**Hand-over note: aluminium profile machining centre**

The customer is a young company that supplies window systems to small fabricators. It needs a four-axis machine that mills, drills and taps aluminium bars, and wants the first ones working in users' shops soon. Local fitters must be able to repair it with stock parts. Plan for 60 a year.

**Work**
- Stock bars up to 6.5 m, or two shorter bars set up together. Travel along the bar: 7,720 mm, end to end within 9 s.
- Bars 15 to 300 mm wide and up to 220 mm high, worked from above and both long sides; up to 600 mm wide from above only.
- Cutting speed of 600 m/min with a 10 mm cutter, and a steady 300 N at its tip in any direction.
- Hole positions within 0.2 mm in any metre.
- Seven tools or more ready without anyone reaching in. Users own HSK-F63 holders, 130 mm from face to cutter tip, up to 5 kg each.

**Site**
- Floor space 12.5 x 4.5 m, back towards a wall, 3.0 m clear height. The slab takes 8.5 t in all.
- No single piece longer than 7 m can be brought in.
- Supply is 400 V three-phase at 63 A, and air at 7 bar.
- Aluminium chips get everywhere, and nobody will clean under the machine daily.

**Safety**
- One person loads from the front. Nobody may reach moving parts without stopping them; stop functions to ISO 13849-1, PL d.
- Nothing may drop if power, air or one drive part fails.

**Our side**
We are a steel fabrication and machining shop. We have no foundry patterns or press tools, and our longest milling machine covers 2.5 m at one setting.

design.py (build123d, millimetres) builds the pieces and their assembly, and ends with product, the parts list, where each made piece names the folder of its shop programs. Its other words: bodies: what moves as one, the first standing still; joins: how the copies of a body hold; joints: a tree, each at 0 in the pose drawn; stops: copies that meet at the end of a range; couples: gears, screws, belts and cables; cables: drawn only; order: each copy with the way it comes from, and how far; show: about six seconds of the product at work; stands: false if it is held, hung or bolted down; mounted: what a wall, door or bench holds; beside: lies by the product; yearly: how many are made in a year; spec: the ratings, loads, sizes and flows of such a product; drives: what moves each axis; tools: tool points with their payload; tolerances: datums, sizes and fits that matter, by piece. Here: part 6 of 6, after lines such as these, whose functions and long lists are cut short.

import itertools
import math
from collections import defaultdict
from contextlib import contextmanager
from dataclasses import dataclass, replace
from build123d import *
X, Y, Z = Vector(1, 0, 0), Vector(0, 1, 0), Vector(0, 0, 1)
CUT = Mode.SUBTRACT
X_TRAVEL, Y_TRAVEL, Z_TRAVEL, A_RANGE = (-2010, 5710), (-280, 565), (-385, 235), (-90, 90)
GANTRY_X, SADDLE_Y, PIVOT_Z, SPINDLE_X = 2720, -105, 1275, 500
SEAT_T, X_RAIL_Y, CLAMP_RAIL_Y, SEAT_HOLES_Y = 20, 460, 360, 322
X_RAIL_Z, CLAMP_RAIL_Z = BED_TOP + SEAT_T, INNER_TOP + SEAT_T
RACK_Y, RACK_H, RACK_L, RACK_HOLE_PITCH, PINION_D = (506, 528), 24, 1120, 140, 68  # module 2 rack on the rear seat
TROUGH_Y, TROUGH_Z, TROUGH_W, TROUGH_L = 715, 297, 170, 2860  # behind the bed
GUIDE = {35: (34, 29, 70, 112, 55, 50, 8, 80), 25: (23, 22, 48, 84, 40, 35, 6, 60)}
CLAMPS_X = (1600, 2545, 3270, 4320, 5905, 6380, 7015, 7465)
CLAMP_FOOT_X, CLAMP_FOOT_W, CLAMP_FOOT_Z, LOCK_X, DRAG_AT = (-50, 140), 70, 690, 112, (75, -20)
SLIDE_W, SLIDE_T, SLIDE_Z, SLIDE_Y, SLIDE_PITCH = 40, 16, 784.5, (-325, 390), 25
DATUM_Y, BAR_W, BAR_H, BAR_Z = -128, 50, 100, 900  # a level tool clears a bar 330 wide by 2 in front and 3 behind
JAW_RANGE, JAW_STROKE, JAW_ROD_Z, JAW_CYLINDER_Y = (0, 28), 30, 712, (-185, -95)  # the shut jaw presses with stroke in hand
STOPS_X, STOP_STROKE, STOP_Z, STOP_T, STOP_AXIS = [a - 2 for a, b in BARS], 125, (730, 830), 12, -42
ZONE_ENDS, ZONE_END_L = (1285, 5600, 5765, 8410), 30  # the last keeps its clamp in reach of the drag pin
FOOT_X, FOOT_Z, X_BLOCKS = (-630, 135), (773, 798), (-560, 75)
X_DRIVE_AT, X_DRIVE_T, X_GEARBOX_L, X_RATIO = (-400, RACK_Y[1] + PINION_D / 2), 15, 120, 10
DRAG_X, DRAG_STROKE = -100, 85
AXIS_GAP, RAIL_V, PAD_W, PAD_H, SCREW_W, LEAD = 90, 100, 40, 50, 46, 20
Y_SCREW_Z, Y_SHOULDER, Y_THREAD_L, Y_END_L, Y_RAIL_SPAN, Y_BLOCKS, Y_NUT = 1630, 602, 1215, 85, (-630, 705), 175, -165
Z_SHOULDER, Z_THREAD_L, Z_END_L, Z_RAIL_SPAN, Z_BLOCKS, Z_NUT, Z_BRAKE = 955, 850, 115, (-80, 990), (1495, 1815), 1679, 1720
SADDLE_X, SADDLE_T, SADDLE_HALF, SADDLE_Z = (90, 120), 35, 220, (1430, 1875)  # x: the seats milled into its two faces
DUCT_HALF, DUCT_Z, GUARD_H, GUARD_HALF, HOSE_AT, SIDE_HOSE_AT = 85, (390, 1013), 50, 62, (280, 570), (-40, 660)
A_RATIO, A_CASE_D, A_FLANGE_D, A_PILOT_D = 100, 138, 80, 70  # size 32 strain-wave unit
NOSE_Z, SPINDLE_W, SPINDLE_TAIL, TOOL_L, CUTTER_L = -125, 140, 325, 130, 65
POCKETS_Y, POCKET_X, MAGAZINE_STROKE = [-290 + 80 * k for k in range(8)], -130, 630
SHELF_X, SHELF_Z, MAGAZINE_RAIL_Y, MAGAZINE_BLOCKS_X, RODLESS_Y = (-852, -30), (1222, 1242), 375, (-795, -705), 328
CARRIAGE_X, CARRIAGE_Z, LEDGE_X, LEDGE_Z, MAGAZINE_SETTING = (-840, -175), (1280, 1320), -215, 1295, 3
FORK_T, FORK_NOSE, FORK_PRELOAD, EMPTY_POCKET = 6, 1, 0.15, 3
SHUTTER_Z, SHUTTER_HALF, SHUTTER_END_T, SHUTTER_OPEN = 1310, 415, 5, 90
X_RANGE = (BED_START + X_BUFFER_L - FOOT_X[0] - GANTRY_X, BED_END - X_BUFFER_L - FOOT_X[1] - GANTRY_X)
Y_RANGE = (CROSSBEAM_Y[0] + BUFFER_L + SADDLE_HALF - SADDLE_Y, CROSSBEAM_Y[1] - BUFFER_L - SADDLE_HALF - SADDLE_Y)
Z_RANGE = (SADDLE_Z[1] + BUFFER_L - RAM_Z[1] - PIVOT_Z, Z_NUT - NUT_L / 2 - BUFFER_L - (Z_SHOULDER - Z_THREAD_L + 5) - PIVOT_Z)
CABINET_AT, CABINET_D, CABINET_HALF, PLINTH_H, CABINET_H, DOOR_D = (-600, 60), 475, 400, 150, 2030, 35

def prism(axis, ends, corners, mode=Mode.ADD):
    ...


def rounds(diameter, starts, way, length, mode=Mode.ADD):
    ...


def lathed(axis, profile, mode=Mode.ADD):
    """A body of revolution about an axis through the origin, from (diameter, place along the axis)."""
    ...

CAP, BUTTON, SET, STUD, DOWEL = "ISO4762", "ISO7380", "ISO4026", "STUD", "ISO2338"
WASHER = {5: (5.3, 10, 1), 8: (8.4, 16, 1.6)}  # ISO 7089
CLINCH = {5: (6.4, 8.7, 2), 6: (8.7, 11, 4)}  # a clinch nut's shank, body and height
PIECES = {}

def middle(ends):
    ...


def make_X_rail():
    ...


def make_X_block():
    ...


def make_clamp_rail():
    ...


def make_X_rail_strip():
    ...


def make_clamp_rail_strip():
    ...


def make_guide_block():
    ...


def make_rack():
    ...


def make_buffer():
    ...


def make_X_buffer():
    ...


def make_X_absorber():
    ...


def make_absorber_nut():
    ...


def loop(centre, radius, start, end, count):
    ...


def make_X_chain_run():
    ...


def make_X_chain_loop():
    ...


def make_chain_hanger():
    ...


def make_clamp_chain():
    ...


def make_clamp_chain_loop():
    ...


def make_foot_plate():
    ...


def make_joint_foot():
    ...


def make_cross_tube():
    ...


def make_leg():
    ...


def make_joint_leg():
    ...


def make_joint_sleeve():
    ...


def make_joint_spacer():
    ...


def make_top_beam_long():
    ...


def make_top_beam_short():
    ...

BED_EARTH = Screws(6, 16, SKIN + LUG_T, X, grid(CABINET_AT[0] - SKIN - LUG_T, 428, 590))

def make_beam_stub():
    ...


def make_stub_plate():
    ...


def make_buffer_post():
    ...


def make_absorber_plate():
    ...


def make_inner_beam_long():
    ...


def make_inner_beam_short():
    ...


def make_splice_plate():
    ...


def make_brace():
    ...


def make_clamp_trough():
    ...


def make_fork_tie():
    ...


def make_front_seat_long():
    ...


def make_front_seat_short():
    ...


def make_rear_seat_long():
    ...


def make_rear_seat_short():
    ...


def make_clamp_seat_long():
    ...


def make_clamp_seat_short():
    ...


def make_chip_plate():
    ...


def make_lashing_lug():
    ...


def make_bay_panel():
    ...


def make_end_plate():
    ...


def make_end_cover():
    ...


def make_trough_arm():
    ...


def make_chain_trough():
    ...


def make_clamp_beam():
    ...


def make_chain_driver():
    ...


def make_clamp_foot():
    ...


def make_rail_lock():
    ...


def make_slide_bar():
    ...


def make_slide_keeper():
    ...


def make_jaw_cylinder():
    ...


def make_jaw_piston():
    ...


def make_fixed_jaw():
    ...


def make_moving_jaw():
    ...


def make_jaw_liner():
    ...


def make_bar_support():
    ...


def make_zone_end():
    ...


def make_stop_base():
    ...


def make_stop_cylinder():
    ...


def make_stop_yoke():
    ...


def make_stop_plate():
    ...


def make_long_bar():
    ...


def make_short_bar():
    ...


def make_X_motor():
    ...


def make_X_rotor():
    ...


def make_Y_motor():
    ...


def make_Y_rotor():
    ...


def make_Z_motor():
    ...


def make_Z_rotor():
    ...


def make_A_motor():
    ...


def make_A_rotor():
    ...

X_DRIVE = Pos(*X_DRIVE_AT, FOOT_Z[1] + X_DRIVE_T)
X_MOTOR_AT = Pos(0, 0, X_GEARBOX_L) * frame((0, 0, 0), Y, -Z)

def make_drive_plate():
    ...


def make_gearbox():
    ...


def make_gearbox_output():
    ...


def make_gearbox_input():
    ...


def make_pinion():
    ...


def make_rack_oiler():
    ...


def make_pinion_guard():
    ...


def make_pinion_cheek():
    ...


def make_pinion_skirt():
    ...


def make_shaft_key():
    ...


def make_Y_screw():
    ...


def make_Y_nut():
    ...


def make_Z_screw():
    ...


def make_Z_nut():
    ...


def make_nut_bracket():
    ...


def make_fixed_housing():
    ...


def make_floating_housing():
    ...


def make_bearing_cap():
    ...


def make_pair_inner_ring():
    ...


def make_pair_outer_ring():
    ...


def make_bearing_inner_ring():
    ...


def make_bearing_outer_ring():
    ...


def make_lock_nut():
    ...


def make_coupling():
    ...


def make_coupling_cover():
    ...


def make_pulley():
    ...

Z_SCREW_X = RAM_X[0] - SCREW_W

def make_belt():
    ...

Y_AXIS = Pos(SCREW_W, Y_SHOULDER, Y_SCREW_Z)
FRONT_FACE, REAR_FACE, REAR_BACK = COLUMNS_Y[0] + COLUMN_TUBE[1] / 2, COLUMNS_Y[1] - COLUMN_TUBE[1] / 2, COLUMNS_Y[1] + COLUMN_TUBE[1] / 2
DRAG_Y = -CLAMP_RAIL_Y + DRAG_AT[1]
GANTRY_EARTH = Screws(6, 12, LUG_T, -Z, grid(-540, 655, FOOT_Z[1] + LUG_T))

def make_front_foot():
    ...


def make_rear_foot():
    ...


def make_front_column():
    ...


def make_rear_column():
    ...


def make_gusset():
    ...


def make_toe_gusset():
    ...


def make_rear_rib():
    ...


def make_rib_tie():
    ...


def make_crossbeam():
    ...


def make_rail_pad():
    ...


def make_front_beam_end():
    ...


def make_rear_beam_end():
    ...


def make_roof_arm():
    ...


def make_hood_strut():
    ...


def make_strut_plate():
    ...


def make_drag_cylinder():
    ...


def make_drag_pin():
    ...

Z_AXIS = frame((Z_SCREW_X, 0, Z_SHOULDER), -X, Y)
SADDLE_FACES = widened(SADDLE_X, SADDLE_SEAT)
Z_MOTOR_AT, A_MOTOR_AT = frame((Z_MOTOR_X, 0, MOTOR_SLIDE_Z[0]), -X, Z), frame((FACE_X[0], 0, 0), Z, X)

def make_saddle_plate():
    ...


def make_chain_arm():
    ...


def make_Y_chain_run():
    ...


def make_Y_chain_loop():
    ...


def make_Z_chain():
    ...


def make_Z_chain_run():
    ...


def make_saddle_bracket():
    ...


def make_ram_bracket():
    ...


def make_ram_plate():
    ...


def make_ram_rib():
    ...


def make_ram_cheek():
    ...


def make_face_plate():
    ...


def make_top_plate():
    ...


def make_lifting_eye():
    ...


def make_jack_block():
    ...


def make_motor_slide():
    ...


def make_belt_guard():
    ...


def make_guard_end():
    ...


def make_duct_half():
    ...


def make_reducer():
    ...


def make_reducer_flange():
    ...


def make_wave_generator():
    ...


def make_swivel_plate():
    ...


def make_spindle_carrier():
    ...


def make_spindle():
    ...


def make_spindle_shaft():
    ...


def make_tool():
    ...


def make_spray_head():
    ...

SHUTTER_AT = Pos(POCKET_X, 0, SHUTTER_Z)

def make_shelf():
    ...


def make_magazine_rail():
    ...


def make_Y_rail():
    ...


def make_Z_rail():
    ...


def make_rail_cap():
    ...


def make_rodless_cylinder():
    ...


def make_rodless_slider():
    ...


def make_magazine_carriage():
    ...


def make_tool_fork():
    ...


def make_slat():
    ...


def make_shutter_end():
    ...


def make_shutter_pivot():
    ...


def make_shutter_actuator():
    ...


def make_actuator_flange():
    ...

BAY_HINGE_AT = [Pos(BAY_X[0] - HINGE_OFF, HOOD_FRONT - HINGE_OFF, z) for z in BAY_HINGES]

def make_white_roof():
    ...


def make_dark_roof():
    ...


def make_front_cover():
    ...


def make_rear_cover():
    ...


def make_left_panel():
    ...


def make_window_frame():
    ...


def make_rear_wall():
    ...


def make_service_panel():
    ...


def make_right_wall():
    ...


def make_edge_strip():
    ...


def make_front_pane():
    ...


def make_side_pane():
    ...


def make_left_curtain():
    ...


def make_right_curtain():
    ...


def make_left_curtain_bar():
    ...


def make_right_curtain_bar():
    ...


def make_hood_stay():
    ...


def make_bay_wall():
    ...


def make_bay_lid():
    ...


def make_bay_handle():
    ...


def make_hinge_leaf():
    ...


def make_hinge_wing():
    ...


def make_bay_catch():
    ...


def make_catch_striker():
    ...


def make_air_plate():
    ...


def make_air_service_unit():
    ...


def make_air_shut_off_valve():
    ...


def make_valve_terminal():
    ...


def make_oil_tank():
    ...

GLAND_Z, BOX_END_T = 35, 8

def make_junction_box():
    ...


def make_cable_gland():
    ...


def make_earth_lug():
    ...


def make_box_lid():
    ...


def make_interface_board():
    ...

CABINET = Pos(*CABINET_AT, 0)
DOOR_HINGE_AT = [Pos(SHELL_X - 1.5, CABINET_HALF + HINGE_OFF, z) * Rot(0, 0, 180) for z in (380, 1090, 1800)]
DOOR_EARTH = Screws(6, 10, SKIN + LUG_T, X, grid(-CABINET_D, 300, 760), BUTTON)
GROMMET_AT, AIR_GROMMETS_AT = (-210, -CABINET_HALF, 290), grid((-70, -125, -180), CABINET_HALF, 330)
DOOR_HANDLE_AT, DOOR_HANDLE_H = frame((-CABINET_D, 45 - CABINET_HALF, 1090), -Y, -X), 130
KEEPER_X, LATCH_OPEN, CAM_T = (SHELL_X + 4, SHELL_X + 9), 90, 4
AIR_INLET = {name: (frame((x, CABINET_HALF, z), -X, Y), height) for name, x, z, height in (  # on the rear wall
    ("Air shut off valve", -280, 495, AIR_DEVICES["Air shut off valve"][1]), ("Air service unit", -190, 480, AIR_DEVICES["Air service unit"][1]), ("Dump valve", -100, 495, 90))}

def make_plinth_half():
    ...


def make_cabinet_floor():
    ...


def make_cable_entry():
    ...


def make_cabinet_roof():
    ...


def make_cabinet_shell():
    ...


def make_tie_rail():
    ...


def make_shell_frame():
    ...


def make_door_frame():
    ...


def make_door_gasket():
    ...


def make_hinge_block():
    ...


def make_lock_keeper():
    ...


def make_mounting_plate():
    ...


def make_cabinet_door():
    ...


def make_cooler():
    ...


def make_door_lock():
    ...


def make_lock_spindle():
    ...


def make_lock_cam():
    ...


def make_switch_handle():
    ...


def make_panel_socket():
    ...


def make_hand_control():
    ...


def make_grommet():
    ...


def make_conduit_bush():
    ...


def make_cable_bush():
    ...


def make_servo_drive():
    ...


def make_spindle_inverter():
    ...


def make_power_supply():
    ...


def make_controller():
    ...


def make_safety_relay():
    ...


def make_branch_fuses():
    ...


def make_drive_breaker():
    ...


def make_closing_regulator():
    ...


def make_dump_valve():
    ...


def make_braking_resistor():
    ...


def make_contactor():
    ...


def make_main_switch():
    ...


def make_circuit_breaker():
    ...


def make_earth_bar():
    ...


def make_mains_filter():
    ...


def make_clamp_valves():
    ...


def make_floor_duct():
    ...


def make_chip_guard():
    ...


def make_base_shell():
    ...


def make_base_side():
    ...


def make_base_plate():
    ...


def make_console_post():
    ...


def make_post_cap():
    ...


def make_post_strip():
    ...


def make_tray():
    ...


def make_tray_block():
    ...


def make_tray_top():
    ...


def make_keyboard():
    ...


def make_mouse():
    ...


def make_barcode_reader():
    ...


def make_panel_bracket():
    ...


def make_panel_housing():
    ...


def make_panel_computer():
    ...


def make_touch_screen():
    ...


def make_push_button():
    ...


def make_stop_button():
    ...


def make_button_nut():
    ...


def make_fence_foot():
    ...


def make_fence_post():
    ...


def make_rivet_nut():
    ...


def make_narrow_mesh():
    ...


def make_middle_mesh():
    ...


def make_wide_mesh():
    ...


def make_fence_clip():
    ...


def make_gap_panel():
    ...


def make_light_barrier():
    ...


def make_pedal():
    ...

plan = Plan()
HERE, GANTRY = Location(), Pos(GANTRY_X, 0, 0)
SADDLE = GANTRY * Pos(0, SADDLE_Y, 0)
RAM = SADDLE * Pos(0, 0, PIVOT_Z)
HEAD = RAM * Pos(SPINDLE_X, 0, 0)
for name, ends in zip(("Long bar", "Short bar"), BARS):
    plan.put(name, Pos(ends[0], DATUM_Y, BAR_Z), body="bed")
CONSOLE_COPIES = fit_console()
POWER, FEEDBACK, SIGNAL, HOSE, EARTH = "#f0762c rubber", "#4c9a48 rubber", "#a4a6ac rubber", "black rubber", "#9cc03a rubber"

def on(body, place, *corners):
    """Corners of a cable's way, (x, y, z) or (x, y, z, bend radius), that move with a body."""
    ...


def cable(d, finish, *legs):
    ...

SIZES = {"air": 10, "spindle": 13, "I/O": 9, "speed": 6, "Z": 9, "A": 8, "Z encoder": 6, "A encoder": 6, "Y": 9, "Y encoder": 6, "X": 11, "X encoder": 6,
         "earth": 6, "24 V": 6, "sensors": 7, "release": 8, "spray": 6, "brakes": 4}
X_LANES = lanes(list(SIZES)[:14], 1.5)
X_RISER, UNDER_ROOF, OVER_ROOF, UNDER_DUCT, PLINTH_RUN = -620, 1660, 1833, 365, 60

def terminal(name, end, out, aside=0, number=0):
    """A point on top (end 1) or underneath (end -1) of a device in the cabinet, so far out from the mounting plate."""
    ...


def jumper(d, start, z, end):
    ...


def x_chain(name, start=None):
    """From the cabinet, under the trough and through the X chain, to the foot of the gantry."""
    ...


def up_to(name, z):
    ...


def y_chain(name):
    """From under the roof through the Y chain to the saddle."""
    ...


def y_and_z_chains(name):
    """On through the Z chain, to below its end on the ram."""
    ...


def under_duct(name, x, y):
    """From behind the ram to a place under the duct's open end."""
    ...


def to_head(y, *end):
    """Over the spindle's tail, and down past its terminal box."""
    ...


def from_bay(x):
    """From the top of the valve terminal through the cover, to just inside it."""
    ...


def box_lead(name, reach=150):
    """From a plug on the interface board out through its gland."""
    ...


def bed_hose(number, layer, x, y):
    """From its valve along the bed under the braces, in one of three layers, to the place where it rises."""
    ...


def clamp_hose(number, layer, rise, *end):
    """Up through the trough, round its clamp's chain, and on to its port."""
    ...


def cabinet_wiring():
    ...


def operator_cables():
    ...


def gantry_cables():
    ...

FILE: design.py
def bed_hoses():
    y, lock_y, lock_z, under = JAW_CYLINDER_Y[0] + 15, GUIDE[25][2] / 2 - CLAMP_RAIL_Y, CLAMP_RAIL_Z + 28, CLAMP_RAIL_Z - 5
    for k in range(len(CLAMPS_X)):
        yield cable(6, HOSE, clamp_hose(k, 0, 62, (62, -40, under), (62, -40, JAW_ROD_Z), (0, -40, JAW_ROD_Z), (0, JAW_CYLINDER_Y[1], JAW_ROD_Z)))
        yield cable(6, HOSE, clamp_hose(k, -1, 75, (75, -40, under), (75, -40, JAW_ROD_Z), (75, y, JAW_ROD_Z), (33, y, JAW_ROD_Z)))
        yield cable(4, HOSE, clamp_hose(k, 1, LOCK_X, (LOCK_X, lock_y, lock_z)))
    for k, x in enumerate(STOPS_X, len(CLAMPS_X)):
        for d, finish, layer, z in ((6, HOSE, 0, 540), (6, HOSE, -1, 630), (4, SIGNAL, 1, 520)):
            rise, y = x + STOP_AXIS - 60, 25 * layer
            yield cable(d, finish, bed_hose(k, layer, rise, y), on("bed", HERE, (rise, y, z), (x + STOP_AXIS - 26, y, z)))


def air_supply():
    """The shop's hose comes to the cabinet's rear wall."""
    valve, unit, dump = (place.position.X for place, _ in AIR_INLET.values())
    y, z, (full, gentle, _) = CABINET_HALF + 45, AIR_INLET["Dump valve"][0].position.Z, AIR_GROMMETS_AT
    low, regulator = full.Z, terminal("Closing regulator", -1, 35)
    yield cable(12, HOSE, on("bed", CABINET, (valve - 85, y + 110, 6), (valve - 85, y, 6), (valve - 85, y, z), (valve - 25, y, z)))
    yield cable(10, HOSE, on("bed", CABINET, (valve + 25, y, z), (unit - 32, y, z)))
    yield cable(10, HOSE, on("bed", CABINET, (unit + 32, y, z + 10), (dump - 28, y, z + 10)))
    yield cable(10, HOSE, on("bed", CABINET, (dump + 15, y, z - 45), (full.X, y, low + 50), (full.X, y, low), (full.X, 362, low, 30), (full.X, 362, 430, 30), (full.X, 328, 430)))
    yield cable(8, HOSE, on("bed", CABINET, (unit + 32, y, z - 15), (unit + 52, y, z - 15, 18), (gentle.X, y, low), (gentle.X, 340, low), (-170, 300, 300), (-170, regulator[1], 300), (*regulator[:2], 300), regulator))
    yield jumper(8, terminal("Closing regulator", 1, 35), 510, terminal("Clamp valves", 1, 35, -70))
    yield cable(SIZES["air"], HOSE, on("bed", CABINET, (dump + 28, y + 12, z + 10), (-30, y + 12, z + 10), (-30, y + 12, PLINTH_RUN + 20)), x_chain("air"), up_to("air", 1690),
                on("gantry", GANTRY, (-574, -660, 1690), (-574, -660, 1272), (-574, -785, 1272), (-680, -785, 1272), (-680, -785, 1040), (-637, -785, 1040)))
    yield cable(10, HOSE, on("gantry", GANTRY, (-612, -759, 1062), (-612, -759, 1115)))
    yield cable(10, HOSE, on("gantry", GANTRY, (-580, -770, 1195), (-555, -770, 1195)))
    yield cable(6, HOSE, on("gantry", GANTRY, (-485, -770, 1080), (-471, -770, 1080)))


def gantry_hoses():
    (x, z), (y, level), out, inner = HOSE_AT, SIDE_HOSE_AT, -DUCT_HALF - 18, RAIL_V - GUIDE[25][2] / 2
    yield cable(SIZES["release"], HOSE, from_bay(-543), on("gantry", GANTRY, (-543, -660, UNDER_ROOF)), y_and_z_chains("release"), under_duct("release", 430, y),
                on("ram", RAM, (430, y, level), (565, y, level), (565, y, 440)), to_head(-84, (25, -82, 42), (25, -82, 72)))
    yield cable(SIZES["spray"], HOSE, on("gantry", GANTRY, (-445, -796, 1238), (-445, -796, 1270), (-478, -770, 1270), (-478, -660, 1270), (-478, -660, UNDER_ROOF)), y_and_z_chains("spray"),
                under_duct("spray", x, 50), on("ram", RAM, (x, 50, z), (x, out, z), (x, out, 795), (350, out, 795), (350, out, UNDER_DUCT)), to_head(-98, (0, -88, 28), (0, -88, 1)))
    x, over = SADDLE_FACES[1] + 4, SADDLE_Z[1] + 8
    yield cable(SIZES["brakes"], HOSE, from_bay(-492), on("gantry", GANTRY, (-492, -660, UNDER_ROOF)), y_chain("brakes"),
                on("saddle", SADDLE, (50, inner - 8, OVER_ROOF), (50, inner - 8, over), (x, inner - 8, over), (x, inner - 8, Z_BRAKE + 30), (x, inner, Z_BRAKE + 15)))
    yield cable(SIZES["brakes"], HOSE, on("saddle", SADDLE, (x, inner, Z_BRAKE + 8), (x, -inner, Z_BRAKE + 8)))
    for x, z in ((-534, 860), (-527, 990)):
        yield cable(6, HOSE, from_bay(x), on("gantry", GANTRY, (x, -660, 1200), (x, FRONT_FACE + 35, 1200), (x, FRONT_FACE + 35, z), (DRAG_X - 30, FRONT_FACE + 35, z)))
    for x, y, port in ((-520, 238, -822), (-513, 226, -834)):
        yield cable(6, HOSE, from_bay(x), on("gantry", GANTRY, (x, -660, 1200), (x, y, 1200), (x, y, 1254), (port, y, 1254), (port, RODLESS_Y - 20, 1254)))
    for x, y in ((-506, 478), (-499, 460)):
        yield cable(6, HOSE, from_bay(x), on("gantry", GANTRY, (x, -660, 1590), (x, y, 1590), (-300, y, 1420), (POCKET_X, y, 1420), (POCKET_X, y, SHUTTER_Z + 41)))


def gantry_switches():
    y, side, drag_y = REAR_BACK + GLAND_Z, RODLESS_Y - 20, FRONT_FACE + 20
    for name, reach, *way in (("shutter open", 200, (-240, y, 1400), (-240, 470, 1400), (-240, 470, SHUTTER_Z), (POCKET_X - 41, 470, SHUTTER_Z)),
                              ("magazine out", 110, (-300, y, 1310), (-300, 560, 1310), (-300, 560, 1200), (-300, 250, 1200), (-300, 250, 1254), (-190, 250, 1254), (-190, side, 1254)),
                              ("magazine in", 65, (-280, y, 895), (-280, y, 1210), (-280, 580, 1210), (-735, 256, 1210), (-735, 256, 1254), (-735, side, 1254)),
                              ("drag pin", 48, (-260, y, 912), (-260, y, 1210), (-260, drag_y, 1210), (-260, drag_y, 1050), (DRAG_X, drag_y, 1050), (DRAG_X, drag_y, 1020))):
        yield cable(5, SIGNAL, box_lead(name, reach), on("gantry", GANTRY, *way))


def earthing():
    bar = lambda end, aside: terminal("Earth bar", end, 15, aside)
    bed, door, gantry = BED_EARTH.at[0] - CABINET.position, DOOR_EARTH.at[0], GANTRY_EARTH.at[0]
    yield cable(7, EARTH, on("bed", CABINET, terminal("Main switch", -1, 70, 32), (-95, -238, 570), (-130, -200, 500), (-130, 295, 500), (-130, 295, 690), (-40, 295, 740), bar(-1, -13)))
    yield cable(6, EARTH, on("bed", CABINET, bar(1, 15), (-40, 323, 860), (-40, bed.Y, 860), (-40, bed.Y, 668), (-6.5, bed.Y, 628), (-6.5, bed.Y, bed.Z + 20)))
    yield cable(6, EARTH, on("bed", CABINET, bar(1, -15), (-40, 293, 890), (-380, 360, 890)), on("door", CABINET, (door.X + 6.5, door.Y, 850), (door.X + 6.5, door.Y, door.Z + 20)))
    yield cable(SIZES["earth"], EARTH, x_chain("earth", bar(-1, -26)), up_to("earth", 835),
                on("gantry", GANTRY, (gantry.X, TROUGH_Y + X_LANES["earth"], 835), (gantry.X, gantry.Y + 50, FOOT_Z[1] + 4), (gantry.X, gantry.Y + 20, FOOT_Z[1] + 4)))


CABLES = [*cabinet_wiring(), *operator_cables(), *gantry_cables(), *gantry_switches(), *earthing(), *air_supply(), *gantry_hoses(), *bed_hoses()]


# ================================================================ the assembly

def fastener(standard):
    """A standard screw, stud, dowel, nut or washer, drawn simply to its sizes."""
    kind, size = standard.split()
    d, length = [int(v) for v in (size.lstrip("M") + "x0").split("x")[:2]]
    head = {3: 5.5, 4: 7, 5: 8.5, 6: 10, 8: 13, 10: 16, 12: 18, 16: 24}.get(d)
    with BuildPart() as piece:
        if kind in ("ISO4032", "ISO7040"):
            prism(Z, (0, {5: 4.7, 6: 5.2, 16: 14.8}[d]), loop((0, 0), {5: 8, 6: 10, 16: 24}[d] / math.sqrt(3), 0, 300, 5))
            if kind == "ISO7040":
                rounds(1.5 * d, (0, 0, 0), Z, 6.2)
            rounds(d, (0, 0, 0), Z, 2 * d, CUT)
        elif kind == "CLINCH":
            shank, body, height = CLINCH[d]
            lathed(Z, [(d, -0.9), (shank, -0.9), (shank, 0), (body, 0), (body, height), (d, height)])
        elif kind == "ISO7089":
            bore, outer, t = WASHER[d]
            lathed(Z, [(bore, 0), (outer, 0), (outer, t), (bore, t)])
        elif kind == DOWEL:
            lathed(Z, [(0, 0), (0.8 * d, 0), (d, 0.1 * d), (d, length - 0.1 * d), (0.8 * d, length), (0, length)])
        elif kind == STUD:
            rounds(d, (0, 0, 0), Z, length)
        else:
            top = {CAP: d, BUTTON: 0.55 * d, SET: 0}[kind]
            wide = {4: 7.6, 5: 9.5, 6: 10.5}.get(d)
            crown = {CAP: lambda: [(d, 0), (head, 0), (head, top)], BUTTON: lambda: [(d, 0), (wide, 0), (wide, 0.15 * top), (0.6 * wide, top)], SET: lambda: [(d, 0)]}[kind]()
            lathed(Z, [(0, -length), (d, -length), *crown, (0, top)])
            prism(Z, (top - 0.4 * d, top), loop((0, 0), (0.46 if kind == CAP else 0.3) * d, 0, 300, 5), CUT)
    return piece.part


def copies(name, piece=None):
    piece = piece or fastener(plan.standard[name])
    return [piece.moved(place) for place in plan.places[name]]


if __name__ == "__main__":
    assembly = Compound(children=[
        *copies("Foot plate", make_foot_plate()),  # Foot plate
        *copies("Cross tube", make_cross_tube()),  # Cross tube
        *copies("Leg", make_leg()),  # Leg
        *copies("Floor duct", make_floor_duct()),  # Floor duct
        *copies("Chip guard", make_chip_guard()),  # Chip guard
        *copies("Joint foot", make_joint_foot()),  # Joint foot
        *copies("Joint leg", make_joint_leg()),  # Joint leg
        *copies("Joint sleeve", make_joint_sleeve()),  # Joint sleeve
        *copies("Inner beam long", make_inner_beam_long()),  # Inner beam long
        *copies("Brace", make_brace()),  # Brace
        *copies("Clamp trough", make_clamp_trough()),  # Clamp trough
        *copies("Clamp seat long", make_clamp_seat_long()),  # Clamp seat long
        *copies("Chip plate", make_chip_plate()),  # Chip plate
        *copies("Fork tie", make_fork_tie()),  # Fork tie
        *copies("Top beam long", make_top_beam_long()),  # Top beam long
        *copies("Front seat long", make_front_seat_long()),  # Front seat long
        *copies("Front seat short", make_front_seat_short()),  # Front seat short
        *copies("End plate", make_end_plate()),  # End plate
        *copies("Lashing lug", make_lashing_lug()),  # Lashing lug
        *copies("Rear seat long", make_rear_seat_long()),  # Rear seat long
        *copies("Rear seat short", make_rear_seat_short()),  # Rear seat short
        *copies("Beam stub", make_beam_stub()),  # Beam stub
        *copies("Stub plate", make_stub_plate()),  # Stub plate
        *copies("Buffer post", make_buffer_post()),  # Buffer post
        *copies("Absorber plate", make_absorber_plate()),  # Absorber plate
        *copies("Trough arm", make_trough_arm()),  # Trough arm
        *copies("Chain trough", make_chain_trough()),  # Chain trough
        *copies("Bay panel", make_bay_panel()),  # Bay panel
        *copies("Inner beam short", make_inner_beam_short()),  # Inner beam short
        *copies("Clamp seat short", make_clamp_seat_short()),  # Clamp seat short
        *copies("Top beam short", make_top_beam_short()),  # Top beam short
        *copies("End cover", make_end_cover()),  # End cover
        *copies("Joint spacer", make_joint_spacer()),  # Joint spacer
        *copies("Splice plate", make_splice_plate()),  # Splice plate
        *copies("X rail", make_X_rail()),  # X rail
        *copies("X block", make_X_block()),  # X block
        *copies("X rail strip", make_X_rail_strip()),  # X rail strip
        *copies("Clamp rail", make_clamp_rail()),  # Clamp rail
        *copies("Guide block", make_guide_block()),  # Guide block
        *copies("Clamp rail strip", make_clamp_rail_strip()),  # Clamp rail strip
        *copies("Zone end", make_zone_end()),  # Zone end
        *copies("X buffer", make_X_buffer()),  # X buffer
        *copies("X absorber", make_X_absorber()),  # X absorber
        *copies("Absorber nut", make_absorber_nut()),  # Absorber nut
        *copies("Rack", make_rack()),  # Rack
        *copies("Clamp chain", make_clamp_chain()),  # Clamp chain
        *copies("Clamp chain loop", make_clamp_chain_loop()),  # Clamp chain loop
        *copies("X chain run", make_X_chain_run()),  # X chain run
        *copies("Stop base", make_stop_base()),  # Stop base
        *copies("Stop cylinder", make_stop_cylinder()),  # Stop cylinder
        *copies("Stop yoke", make_stop_yoke()),  # Stop yoke
        *copies("Stop plate", make_stop_plate()),  # Stop plate
        *copies("Rail lock", make_rail_lock()),  # Rail lock
        *copies("Clamp foot", make_clamp_foot()),  # Clamp foot
        *copies("Clamp beam", make_clamp_beam()),  # Clamp beam
        *copies("Jaw cylinder", make_jaw_cylinder()),  # Jaw cylinder
        *copies("Jaw piston", make_jaw_piston()),  # Jaw piston
        *copies("Slide bar", make_slide_bar()),  # Slide bar
        *copies("Slide keeper", make_slide_keeper()),  # Slide keeper
        *copies("Moving jaw", make_moving_jaw()),  # Moving jaw
        *copies("Jaw liner", make_jaw_liner()),  # Jaw liner
        *copies("Bar support", make_bar_support()),  # Bar support
        *copies("Fixed jaw", make_fixed_jaw()),  # Fixed jaw
        *copies("Chain driver", make_chain_driver()),  # Chain driver
        *copies("Long bar", make_long_bar()),  # Long bar
        *copies("Short bar", make_short_bar()),  # Short bar
        *copies("Front foot", make_front_foot()),  # Front foot
        *copies("Rear foot", make_rear_foot()),  # Rear foot
        *copies("Front column", make_front_column()),  # Front column
        *copies("Rear column", make_rear_column()),  # Rear column
        *copies("Gusset", make_gusset()),  # Gusset
        *copies("Toe gusset", make_toe_gusset()),  # Toe gusset
        *copies("Rib tie", make_rib_tie()),  # Rib tie
        *copies("Rear rib", make_rear_rib()),  # Rear rib
        *copies("Pinion skirt", make_pinion_skirt()),  # Pinion skirt
        *copies("Hood strut", make_hood_strut()),  # Hood strut
        *copies("Strut plate", make_strut_plate()),  # Strut plate
        *copies("Shelf", make_shelf()),  # Shelf
        *copies("Crossbeam", make_crossbeam()),  # Crossbeam
        *copies("Rail pad", make_rail_pad()),  # Rail pad
        *copies("Front beam end", make_front_beam_end()),  # Front beam end
        *copies("Rear beam end", make_rear_beam_end()),  # Rear beam end
        *copies("Roof arm", make_roof_arm()),  # Roof arm
        *copies("Drive plate", make_drive_plate()),  # Drive plate
        *copies("Gearbox", make_gearbox()),  # Gearbox
        *copies("Gearbox output", make_gearbox_output()),  # Gearbox output
        *copies("Gearbox input", make_gearbox_input()),  # Gearbox input
        *copies("Pinion", make_pinion()),  # Pinion
        *copies("X motor", make_X_motor()),  # X motor
        *copies("X rotor", make_X_rotor()),  # X rotor
        *copies("Pinion guard", make_pinion_guard()),  # Pinion guard
        *copies("Pinion cheek", make_pinion_cheek()),  # Pinion cheek
        *copies("Earth lug", make_earth_lug()),  # Earth lug
        *copies("Rack oiler", make_rack_oiler()),  # Rack oiler
        *copies("Chain hanger", make_chain_hanger()),  # Chain hanger
        *copies("X chain loop", make_X_chain_loop()),  # X chain loop
        *copies("Drag cylinder", make_drag_cylinder()),  # Drag cylinder
        *copies("Drag pin", make_drag_pin()),  # Drag pin
        *copies("Junction box", make_junction_box()),  # Junction box
        *copies("Cable gland", make_cable_gland()),  # Cable gland
        *copies("Interface board", make_interface_board()),  # Interface board
        *copies("Box lid", make_box_lid()),  # Box lid
        *copies("Shutter actuator", make_shutter_actuator()),  # Shutter actuator
        *copies("Actuator flange", make_actuator_flange()),  # Actuator flange
        *copies("Magazine rail", make_magazine_rail()),  # Magazine rail
        *copies("Rodless cylinder", make_rodless_cylinder()),  # Rodless cylinder
        *copies("Rodless slider", make_rodless_slider()),  # Rodless slider
        *copies("Slat", make_slat()),  # Slat
        *copies("Shutter end", make_shutter_end()),  # Shutter end
        *copies("Shutter pivot", make_shutter_pivot()),  # Shutter pivot
        *copies("Magazine carriage", make_magazine_carriage()),  # Magazine carriage
        *copies("Tool fork", make_tool_fork()),  # Tool fork
        *copies("Tool", make_tool()),  # Tool
        *copies("Y rail", make_Y_rail()),  # Y rail
        *copies("Rail cap", make_rail_cap()),  # Rail cap
        *copies("Y screw", make_Y_screw()),  # Y screw
        *copies("Y nut", make_Y_nut()),  # Y nut
        *copies("Nut bracket", make_nut_bracket()),  # Nut bracket
        *copies("Fixed housing", make_fixed_housing()),  # Fixed housing
        *copies("Pair inner ring", make_pair_inner_ring()),  # Pair inner ring
        *copies("Pair outer ring", make_pair_outer_ring()),  # Pair outer ring
        *copies("Lock nut", make_lock_nut()),  # Lock nut
        *copies("Bearing cap", make_bearing_cap()),  # Bearing cap
        *copies("Bearing inner ring", make_bearing_inner_ring()),  # Bearing inner ring
        *copies("Bearing outer ring", make_bearing_outer_ring()),  # Bearing outer ring
        *copies("Floating housing", make_floating_housing()),  # Floating housing
        *copies("Shaft key", make_shaft_key()),  # Shaft key
        *copies("Coupling", make_coupling()),  # Coupling
        *copies("Y motor", make_Y_motor()),  # Y motor
        *copies("Y rotor", make_Y_rotor()),  # Y rotor
        *copies("Buffer", make_buffer()),  # Buffer
        *copies("Coupling cover", make_coupling_cover()),  # Coupling cover
        *copies("Ram plate", make_ram_plate()),  # Ram plate
        *copies("Ram rib", make_ram_rib()),  # Ram rib
        *copies("Z rail", make_Z_rail()),  # Z rail
        *copies("Z screw", make_Z_screw()),  # Z screw
        *copies("Z nut", make_Z_nut()),  # Z nut
        *copies("Top plate", make_top_plate()),  # Top plate
        *copies("Motor slide", make_motor_slide()),  # Motor slide
        *copies("Z motor", make_Z_motor()),  # Z motor
        *copies("Z rotor", make_Z_rotor()),  # Z rotor
        *copies("Jack block", make_jack_block()),  # Jack block
        *copies("Pulley", make_pulley()),  # Pulley
        *copies("Belt", make_belt()),  # Belt
        *copies("Belt guard", make_belt_guard()),  # Belt guard
        *copies("Guard end", make_guard_end()),  # Guard end
        *copies("Lifting eye", make_lifting_eye()),  # Lifting eye
        *copies("Duct half", make_duct_half()),  # Duct half

        *copies("Conduit bush", make_conduit_bush()),  # Conduit bush
        *copies("Cable bush", make_cable_bush()),  # Cable bush
        *copies("Ram cheek", make_ram_cheek()),  # Ram cheek
        *copies("Ram bracket", make_ram_bracket()),  # Ram bracket
        *copies("Face plate", make_face_plate()),  # Face plate
        *copies("Reducer", make_reducer()),  # Reducer
        *copies("Reducer flange", make_reducer_flange()),  # Reducer flange
        *copies("Wave generator", make_wave_generator()),  # Wave generator
        *copies("A motor", make_A_motor()),  # A motor
        *copies("A rotor", make_A_rotor()),  # A rotor
        *copies("Saddle plate", make_saddle_plate()),  # Saddle plate
        *copies("Swivel plate", make_swivel_plate()),  # Swivel plate
        *copies("Spindle carrier", make_spindle_carrier()),  # Spindle carrier
        *copies("Spindle", make_spindle()),  # Spindle
        *copies("Spindle shaft", make_spindle_shaft()),  # Spindle shaft
        *copies("Spray head", make_spray_head()),  # Spray head
        *copies("Dark roof", make_dark_roof()),  # Dark roof
        *copies("White roof", make_white_roof()),  # White roof
        *copies("Y chain run", make_Y_chain_run()),  # Y chain run
        *copies("Chain arm", make_chain_arm()),  # Chain arm
        *copies("Y chain loop", make_Y_chain_loop()),  # Y chain loop
        *copies("Saddle bracket", make_saddle_bracket()),  # Saddle bracket
        *copies("Z chain", make_Z_chain()),  # Z chain
        *copies("Z chain run", make_Z_chain_run()),  # Z chain run
        *copies("Hood stay", make_hood_stay()),  # Hood stay
        *copies("Window frame", make_window_frame()),  # Window frame
        *copies("Front pane", make_front_pane()),  # Front pane
        *copies("Rear wall", make_rear_wall()),  # Rear wall
        *copies("Service panel", make_service_panel()),  # Service panel
        *copies("Right wall", make_right_wall()),  # Right wall
        *copies("Side pane", make_side_pane()),  # Side pane
        *copies("Right curtain", make_right_curtain()),  # Right curtain
        *copies("Right curtain bar", make_right_curtain_bar()),  # Right curtain bar
        *copies("Edge strip", make_edge_strip()),  # Edge strip
        *copies("Front cover", make_front_cover()),  # Front cover
        *copies("Rear cover", make_rear_cover()),  # Rear cover
        *copies("Left panel", make_left_panel()),  # Left panel
        *copies("Left curtain", make_left_curtain()),  # Left curtain
        *copies("Left curtain bar", make_left_curtain_bar()),  # Left curtain bar
        *copies("Air plate", make_air_plate()),  # Air plate
        *copies("Air service unit", make_air_service_unit()),  # Air service unit
        *copies("Air shut off valve", make_air_shut_off_valve()),  # Air shut off valve
        *copies("Valve terminal", make_valve_terminal()),  # Valve terminal
        *copies("Oil tank", make_oil_tank()),  # Oil tank
        *copies("Bay catch", make_bay_catch()),  # Bay catch
        *copies("Bay wall", make_bay_wall()),  # Bay wall
        *copies("Hinge leaf", make_hinge_leaf()),  # Hinge leaf
        *copies("Hinge wing", make_hinge_wing()),  # Hinge wing
        *copies("Catch striker", make_catch_striker()),  # Catch striker
        *copies("Bay handle", make_bay_handle()),  # Bay handle
        *copies("Bay lid", make_bay_lid()),  # Bay lid
        *copies("Cabinet floor", make_cabinet_floor()),  # Cabinet floor
        *copies("Plinth half", make_plinth_half()),  # Plinth half
        *copies("Cabinet shell", make_cabinet_shell()),  # Cabinet shell
        *copies("Mounting plate", make_mounting_plate()),  # Mounting plate
        *copies("Tie rail", make_tie_rail()),  # Tie rail
        *copies("Lock keeper", make_lock_keeper()),  # Lock keeper
        *copies("Hinge block", make_hinge_block()),  # Hinge block
        *copies("Cabinet roof", make_cabinet_roof()),  # Cabinet roof
        *copies("Shell frame", make_shell_frame()),  # Shell frame
        *copies("Cable entry", make_cable_entry()),  # Cable entry
        *copies("Servo drive", make_servo_drive()),  # Servo drive
        *copies("Spindle inverter", make_spindle_inverter()),  # Spindle inverter
        *copies("Power supply", make_power_supply()),  # Power supply
        *copies("Controller", make_controller()),  # Controller
        *copies("Branch fuses", make_branch_fuses()),  # Branch fuses
        *copies("Safety relay", make_safety_relay()),  # Safety relay
        *copies("Braking resistor", make_braking_resistor()),  # Braking resistor
        *copies("Contactor", make_contactor()),  # Contactor
        *copies("Drive breaker", make_drive_breaker()),  # Drive breaker
        *copies("Main switch", make_main_switch()),  # Main switch
        *copies("Circuit breaker", make_circuit_breaker()),  # Circuit breaker
        *copies("Earth bar", make_earth_bar()),  # Earth bar
        *copies("Mains filter", make_mains_filter()),  # Mains filter
        *copies("Clamp valves", make_clamp_valves()),  # Clamp valves
        *copies("Closing regulator", make_closing_regulator()),  # Closing regulator
        *copies("Panel socket", make_panel_socket()),  # Panel socket
        *copies("Hand control", make_hand_control()),  # Hand control
        *copies("Dump valve", make_dump_valve()),  # Dump valve
        *copies("Grommet", make_grommet()),  # Grommet
        *copies("Cabinet door", make_cabinet_door()),  # Cabinet door
        *copies("Door frame", make_door_frame()),  # Door frame
        *copies("Door gasket", make_door_gasket()),  # Door gasket
        *copies("Cooler", make_cooler()),  # Cooler
        *copies("Door lock", make_door_lock()),  # Door lock
        *copies("Lock spindle", make_lock_spindle()),  # Lock spindle
        *copies("Lock cam", make_lock_cam()),  # Lock cam
        *copies("Switch handle", make_switch_handle()),  # Switch handle
        *copies("Fence foot", make_fence_foot()),  # Fence foot
        *copies("Fence post", make_fence_post()),  # Fence post
        *copies("Rivet nut", make_rivet_nut()),  # Rivet nut
        *copies("Narrow mesh", make_narrow_mesh()),  # Narrow mesh
        *copies("Fence clip", make_fence_clip()),  # Fence clip
        *copies("Gap panel", make_gap_panel()),  # Gap panel
        *copies("Light barrier", make_light_barrier()),  # Light barrier
        *copies("Middle mesh", make_middle_mesh()),  # Middle mesh
        *copies("Wide mesh", make_wide_mesh()),  # Wide mesh
        *copies("Pedal", make_pedal()),  # Pedal
        *copies("Base plate", make_base_plate()),  # Base plate
        *copies("Base side", make_base_side()),  # Base side
        *copies("Base shell", make_base_shell()),  # Base shell
        *copies("Console post", make_console_post()),  # Console post
        *copies("Post cap", make_post_cap()),  # Post cap
        *copies("Post strip", make_post_strip()),  # Post strip
        *copies("Tray", make_tray()),  # Tray
        *copies("Tray block", make_tray_block()),  # Tray block
        *copies("Tray top", make_tray_top()),  # Tray top
        *copies("Panel housing", make_panel_housing()),  # Panel housing
        *copies("Panel computer", make_panel_computer()),  # Panel computer
        *copies("Touch screen", make_touch_screen()),  # Touch screen
        *copies("Push button", make_push_button()),  # Push button
        *copies("Button nut", make_button_nut()),  # Button nut
        *copies("Stop button", make_stop_button()),  # Stop button
        *copies("Panel bracket", make_panel_bracket()),  # Panel bracket
        *copies("Keyboard", make_keyboard()),  # Keyboard
        *copies("Mouse", make_mouse()),  # Mouse
        *copies("Barcode reader", make_barcode_reader()),  # Barcode reader
        *copies("Button screw M4x16"),  # Button screw M4x16
        *copies("Button screw M5x10"),  # Button screw M5x10
        *copies("Button screw M5x12"),  # Button screw M5x12
        *copies("Button screw M5x16"),  # Button screw M5x16
        *copies("Button screw M5x8"),  # Button screw M5x8
        *copies("Button screw M6x10"),  # Button screw M6x10
        *copies("Button screw M6x12"),  # Button screw M6x12
        *copies("Button screw M6x20"),  # Button screw M6x20
        *copies("Button screw M6x8"),  # Button screw M6x8
        *copies("Clinch nut M5"),  # Clinch nut M5
        *copies("Clinch nut M6"),  # Clinch nut M6
        *copies("Dowel 12x30"),  # Dowel 12x30
        *copies("Dowel 6x16"),  # Dowel 6x16
        *copies("Dowel 6x35"),  # Dowel 6x35
        *copies("Dowel 8x24"),  # Dowel 8x24
        *copies("Dowel 8x35"),  # Dowel 8x35
        *copies("Nut M16"),  # Nut M16
        *copies("Nut M5"),  # Nut M5
        *copies("Nut M6"),  # Nut M6
        *copies("Nylon nut M5"),  # Nylon nut M5
        *copies("Screw M10x16"),  # Screw M10x16
        *copies("Screw M10x35"),  # Screw M10x35
        *copies("Screw M16x260"),  # Screw M16x260
        *copies("Screw M16x35"),  # Screw M16x35
        *copies("Screw M3x8"),  # Screw M3x8
        *copies("Screw M4x12"),  # Screw M4x12
        *copies("Screw M4x8"),  # Screw M4x8
        *copies("Screw M5x10"),  # Screw M5x10
        *copies("Screw M5x12"),  # Screw M5x12
        *copies("Screw M5x20"),  # Screw M5x20
        *copies("Screw M5x25"),  # Screw M5x25
        *copies("Screw M6x10"),  # Screw M6x10
        *copies("Screw M6x12"),  # Screw M6x12
        *copies("Screw M6x16"),  # Screw M6x16
        *copies("Screw M6x20"),  # Screw M6x20
        *copies("Screw M6x25"),  # Screw M6x25
        *copies("Screw M6x30"),  # Screw M6x30
        *copies("Screw M6x35"),  # Screw M6x35
        *copies("Screw M6x40"),  # Screw M6x40
        *copies("Screw M6x45"),  # Screw M6x45
        *copies("Screw M6x55"),  # Screw M6x55
        *copies("Screw M6x70"),  # Screw M6x70
        *copies("Screw M6x80"),  # Screw M6x80
        *copies("Screw M8x100"),  # Screw M8x100
        *copies("Screw M8x16"),  # Screw M8x16
        *copies("Screw M8x20"),  # Screw M8x20
        *copies("Screw M8x25"),  # Screw M8x25
        *copies("Screw M8x30"),  # Screw M8x30
        *copies("Screw M8x35"),  # Screw M8x35
        *copies("Screw M8x40"),  # Screw M8x40
        *copies("Screw M8x45"),  # Screw M8x45
        *copies("Screw M8x60"),  # Screw M8x60
        *copies("Screw M8x70"),  # Screw M8x70
        *copies("Set screw M20x25"),  # Set screw M20x25
        *copies("Set screw M6x12"),  # Set screw M6x12
        *copies("Set screw M6x16"),  # Set screw M6x16
        *copies("Set screw M6x25"),  # Set screw M6x25
        *copies("Set screw M6x6"),  # Set screw M6x6
        *copies("Stud M5x15"),  # Stud M5x15
        *copies("Washer M5"),  # Washer M5
        *copies("Washer M8"),  # Washer M8
    ])


# ================================================================ motion

def point(place, *local):
    return tuple(round(v, 2) for v in Plane(place).from_local_coords(local or (0, 0, 0)))


def joint(name, kind, on, moves, at, axis, travel=None, **more):
    return {"name": name, "type": kind, "on": on, "moves": moves, "at": at, "axis": tuple(axis), **({"range": list(travel)} if travel else {}), **more}


def stop(name, at, *between):
    return {"joint": name, "at": at, "between": list(between)}


def drive(name, by, rated, peak, speed, **more):
    return {"joint": name, "by": list(by), "rated": rated, "peak": peak, "speed": speed, **more}


def geared(follows, leads, ratio, *between):
    return {"follows": follows, "drive": leads, "ratio": round(ratio, 4), "between": list(between), "unit": True}


JOINTS = [
    joint("X", "slide", "bed", "gantry", point(GANTRY, 0, 0, X_RAIL_Z), X, X_RANGE),
    joint("Y", "slide", "gantry", "saddle", point(SADDLE, AXIS_GAP, 0, Y_SCREW_Z), Y, Y_RANGE),
    joint("Z", "slide", "saddle", "ram", point(SADDLE, Z_SCREW_X, 0, Z_NUT), Z, Z_RANGE, after={"X": 500, "Y": 300}),  # all the way down only beside the work
    joint("A", "hinge", "ram", "head", point(HEAD), X, A_RANGE),
    joint("spindle", "hinge", "head", "spindle", point(HEAD, 0, 0, NOSE_Z), Z),
    joint("pinion", "hinge", "gantry", "pinion", point(GANTRY * X_DRIVE), Z),
    joint("X rotor", "hinge", "gantry", "X rotor", point(GANTRY * X_DRIVE * X_MOTOR_AT), Z),
    joint("Y screw", "hinge", "gantry", "Y screw", point(GANTRY * Y_AXIS), Y),
    joint("Z screw", "hinge", "ram", "Z screw", point(RAM * Z_AXIS), Z),
    joint("Z rotor", "hinge", "ram", "Z rotor", point(RAM * Z_MOTOR_AT), Z),
    joint("A rotor", "hinge", "ram", "A rotor", point(RAM * A_MOTOR_AT), X),
    joint("shutter", "hinge", "gantry", "shutter", point(GANTRY * SHUTTER_AT), -Y, (0, SHUTTER_OPEN)),
    joint("magazine", "slide", "gantry", "magazine", point(GANTRY, middle(MAGAZINE_BLOCKS_X), 0, CARRIAGE_Z[0]), X, (0, MAGAZINE_STROKE), after={"shutter": SHUTTER_OPEN, "Z": Z_TRAVEL[1], "Y": POCKETS_Y[EMPTY_POCKET] - SADDLE_Y}),
    joint("drag pin", "slide", "gantry", "drag pin", point(GANTRY, DRAG_X, DRAG_Y, 900), -Z, (0, DRAG_STROKE)),
    joint("bay", "hinge", "gantry", "bay", point(GANTRY * BAY_HINGE_AT[0]), -Z, (0, 82), holds_by=["Bay catch-1", "Catch striker-1"]),
    joint("door", "hinge", "bed", "door", point(CABINET * DOOR_HINGE_AT[1]), -Z, (0, 170), after={"latch": LATCH_OPEN}, holds_by=["Lock cam-1", "Lock keeper-1"]),
    joint("latch", "hinge", "door", "latch", point(CABINET * DOOR_HANDLE_AT), X, (0, LATCH_OPEN), holds_by=["Door lock-1", "Lock spindle-1"]),
]
STOPS = [  # X, Y and Z work within their travels; the buffers stand beyond the overrun
    stop("X", X_RANGE[0], "Front foot-1", "X absorber-1"), stop("X", X_RANGE[1], "Front foot-1", "X buffer-1"),
    stop("Y", Y_RANGE[0], "Saddle plate-1", "Buffer-1"), stop("Y", Y_RANGE[1], "Saddle plate-1", "Buffer-2"),
    stop("Z", Z_RANGE[1], "Nut bracket-2", "Buffer-3"), stop("Z", Z_RANGE[0], "Saddle plate-1", "Buffer-4"),
    *(stop("magazine", end, "Rodless slider-1", "Rodless cylinder-1") for end in (0, MAGAZINE_STROKE)),
    *(stop("drag pin", end, "Drag pin-1", "Drag cylinder-1") for end in (0, DRAG_STROKE)),
]
DRIVES = [
    drive("X", ("X motor-1", "X rotor-1"), 2650, 7900, 1050, brake=True),  # 9.5 N m x 10 x 0.95 on a radius of 34
    drive("Y", ("Y motor-1", "Y rotor-1"), 1350, 4050, 1000, brake=True),  # 4.8 N m x 0.9 on a lead of 20
    drive("Z", ("Z motor-1", "Z rotor-1"), 1750, 5250, 1000, brake=True),  # 6.4 N m x 0.87 on a lead of 20
    drive("A", ("A motor-1", "A rotor-1"), 168, 400, 180, brake=True),  # 2.4 N m x 100 x 0.7; the peak is held to what the reducer bears
    drive("spindle", ("Spindle-1", "Spindle shaft-1"), 4.4, 5.3, 24000 * 6),
    drive("shutter", ("Shutter actuator-1", "Actuator flange-1"), 10, 10, 180),
    drive("magazine", ("Rodless cylinder-1", "Rodless slider-1"), 290, 290, 400),  # the cylinders at 6 bar
    drive("drag pin", ("Drag cylinder-1", "Drag pin-1"), 250, 250, 300),  # less the 40 N of its spring
]
# A clamp has no drive: its lock is aired, and X drags it by the pin. It can go anywhere in its zone once its neighbours
# have made way; its range is given between them as they stand
for number, clamp_x in enumerate(CLAMPS_X, 1):
    zone, place_in_zone = divmod(number - 1, len(CLAMPS_X) // 2)
    first, last, foot = place_in_zone == 0, place_in_zone == len(CLAMPS_X) // 2 - 1, f"Clamp foot-{2 * number - 1}"
    left = (ZONE_ENDS[2 * zone] + ZONE_END_L / 2 if first else CLAMPS_X[number - 2] + CLAMP_FOOT_X[1]) - CLAMP_FOOT_X[0] - clamp_x
    right = (ZONE_ENDS[2 * zone + 1] - ZONE_END_L / 2 if last else CLAMPS_X[number] + CLAMP_FOOT_X[0]) - CLAMP_FOOT_X[1] - clamp_x
    JOINTS += [joint(f"clamp {number}", "slide", "bed", f"clamp {number}", (clamp_x, 0, CLAMP_FOOT_Z), X, (left, right), holds_by=[f"Rail lock-{number}", "Clamp rail-1"]),
               joint(f"jaw {number}", "slide", f"clamp {number}", f"jaw {number}", (clamp_x, 0, SLIDE_Z), Y, JAW_RANGE)]
    STOPS += [stop(f"clamp {number}", left, foot, f"Zone end-{2 * zone + 1}" if first else f"Clamp foot-{2 * number - 3}"),
              stop(f"clamp {number}", right, foot, f"Zone end-{2 * zone + 2}" if last else f"Clamp foot-{2 * number + 1}"),
              stop(f"jaw {number}", JAW_RANGE[0], f"Jaw liner-{2 * number - 1}", ("Long bar-1", "Short bar-1")[zone]),
              stop(f"jaw {number}", JAW_RANGE[1], f"Jaw piston-{number}", f"Jaw cylinder-{number}")]
    DRIVES.append(drive(f"jaw {number}", (f"Jaw cylinder-{number}", f"Jaw piston-{number}"), 1170, 1170, 100))
for number, stop_x in enumerate(STOPS_X, 1):
    JOINTS.append(joint(f"stop {number}", "slide", "bed", f"stop {number}", (stop_x + STOP_AXIS, 0, STOP_Z[0]), Z, (0, STOP_STROKE)))
    STOPS += [stop(f"stop {number}", end, f"Stop yoke-{number}", f"Stop cylinder-{number}") for end in (0, STOP_STROKE)]
    DRIVES.append(drive(f"stop {number}", (f"Stop cylinder-{number}", f"Stop yoke-{number}"), 480, 480, 300))

TIP = TOOL_L - NOSE_Z

product = {
    "name": "Four-axis profile machining centre",
    "yearly": 60,
    "pieces": {**PIECES, **{name: {"bought": standard} for name, standard in plan.standard.items()}},
    "bodies": dict(plan.bodies),
    "joins": plan.joins,
    "joints": JOINTS,
    "stops": STOPS,
    "drives": DRIVES,
    "couples": [
        geared("pinion", "X", -360 / (math.pi * PINION_D), "Pinion-1", "Rack-1"),
        geared("X rotor", "pinion", X_RATIO, "Gearbox input-1", "Gearbox output-1"),
        geared("Y screw", "Y", -360 / LEAD, "Y screw-1", "Y nut-1"),
        geared("Z screw", "Z", 360 / LEAD, "Z screw-1", "Z nut-1"),
        {"follows": "Z rotor", "drive": "Z screw", "between": ["Pulley-2", "Pulley-1"], "belt": "Belt-1"},
        geared("A rotor", "A", -A_RATIO, "Wave generator-1", "Reducer flange-1"),
    ],
    "tools": [{"on": "Spindle shaft-1", "at": point(HEAD, 0, 0, -TIP), "payload_kg": 5}],
    "tolerances": {"together": [["Ram plate", "Ram cheek"], ["Ram cheek", "Face plate"], ["Swivel plate", "Spindle carrier"]]},
    "cables": CABLES,
    "order": plan.steps,
    "show": [
        {"move": {"X": 500, "Z": BAR_Z + BAR_H + TIP - PIVOT_Z, "spindle": 720}, "seconds": 0.7},
        {"move": {"Y": Y_TRAVEL[0], "Z": 0, "A": 90, "spindle": 1440}, "seconds": 0.8},
        {"move": {"Z": -315, "spindle": 2160}, "seconds": 0.5},
        {"move": {"X": 900, "spindle": 2880}, "seconds": 0.5},
        {"move": {"Z": 100, "spindle": 3600}, "seconds": 0.5},
        {"move": {"Y": DATUM_Y + BAR_W + TIP - SADDLE_Y, "A": -90, "spindle": 4320}, "seconds": 0.9},
        {"move": {"Z": -315, "spindle": 5040}, "seconds": 0.5},
        {"move": {"Z": Z_TRAVEL[1], "shutter": SHUTTER_OPEN}, "seconds": 0.6},
        {"move": {"X": 2200, "Y": POCKETS_Y[EMPTY_POCKET] - SADDLE_Y, "A": 0, "magazine": MAGAZINE_STROKE}, "seconds": 1.2},
        {"move": {"X": 3450, "magazine": 0}, "seconds": 1.2},
        {"move": {"Y": 0, "Z": BAR_Z + BAR_H + TIP - PIVOT_Z, "shutter": 0, "spindle": 5760}, "seconds": 0.6},
    ],
    "stands": False,
    "mounted": [copy for copy in plan.bodies["bed"] if copy.rpartition("-")[0] in ("Foot plate", "Joint foot", "Fence foot")],  # anchored to the floor
    "beside": CONSOLE_COPIES,
    "spec": {"grams": 7400000, "volts": 400},
}
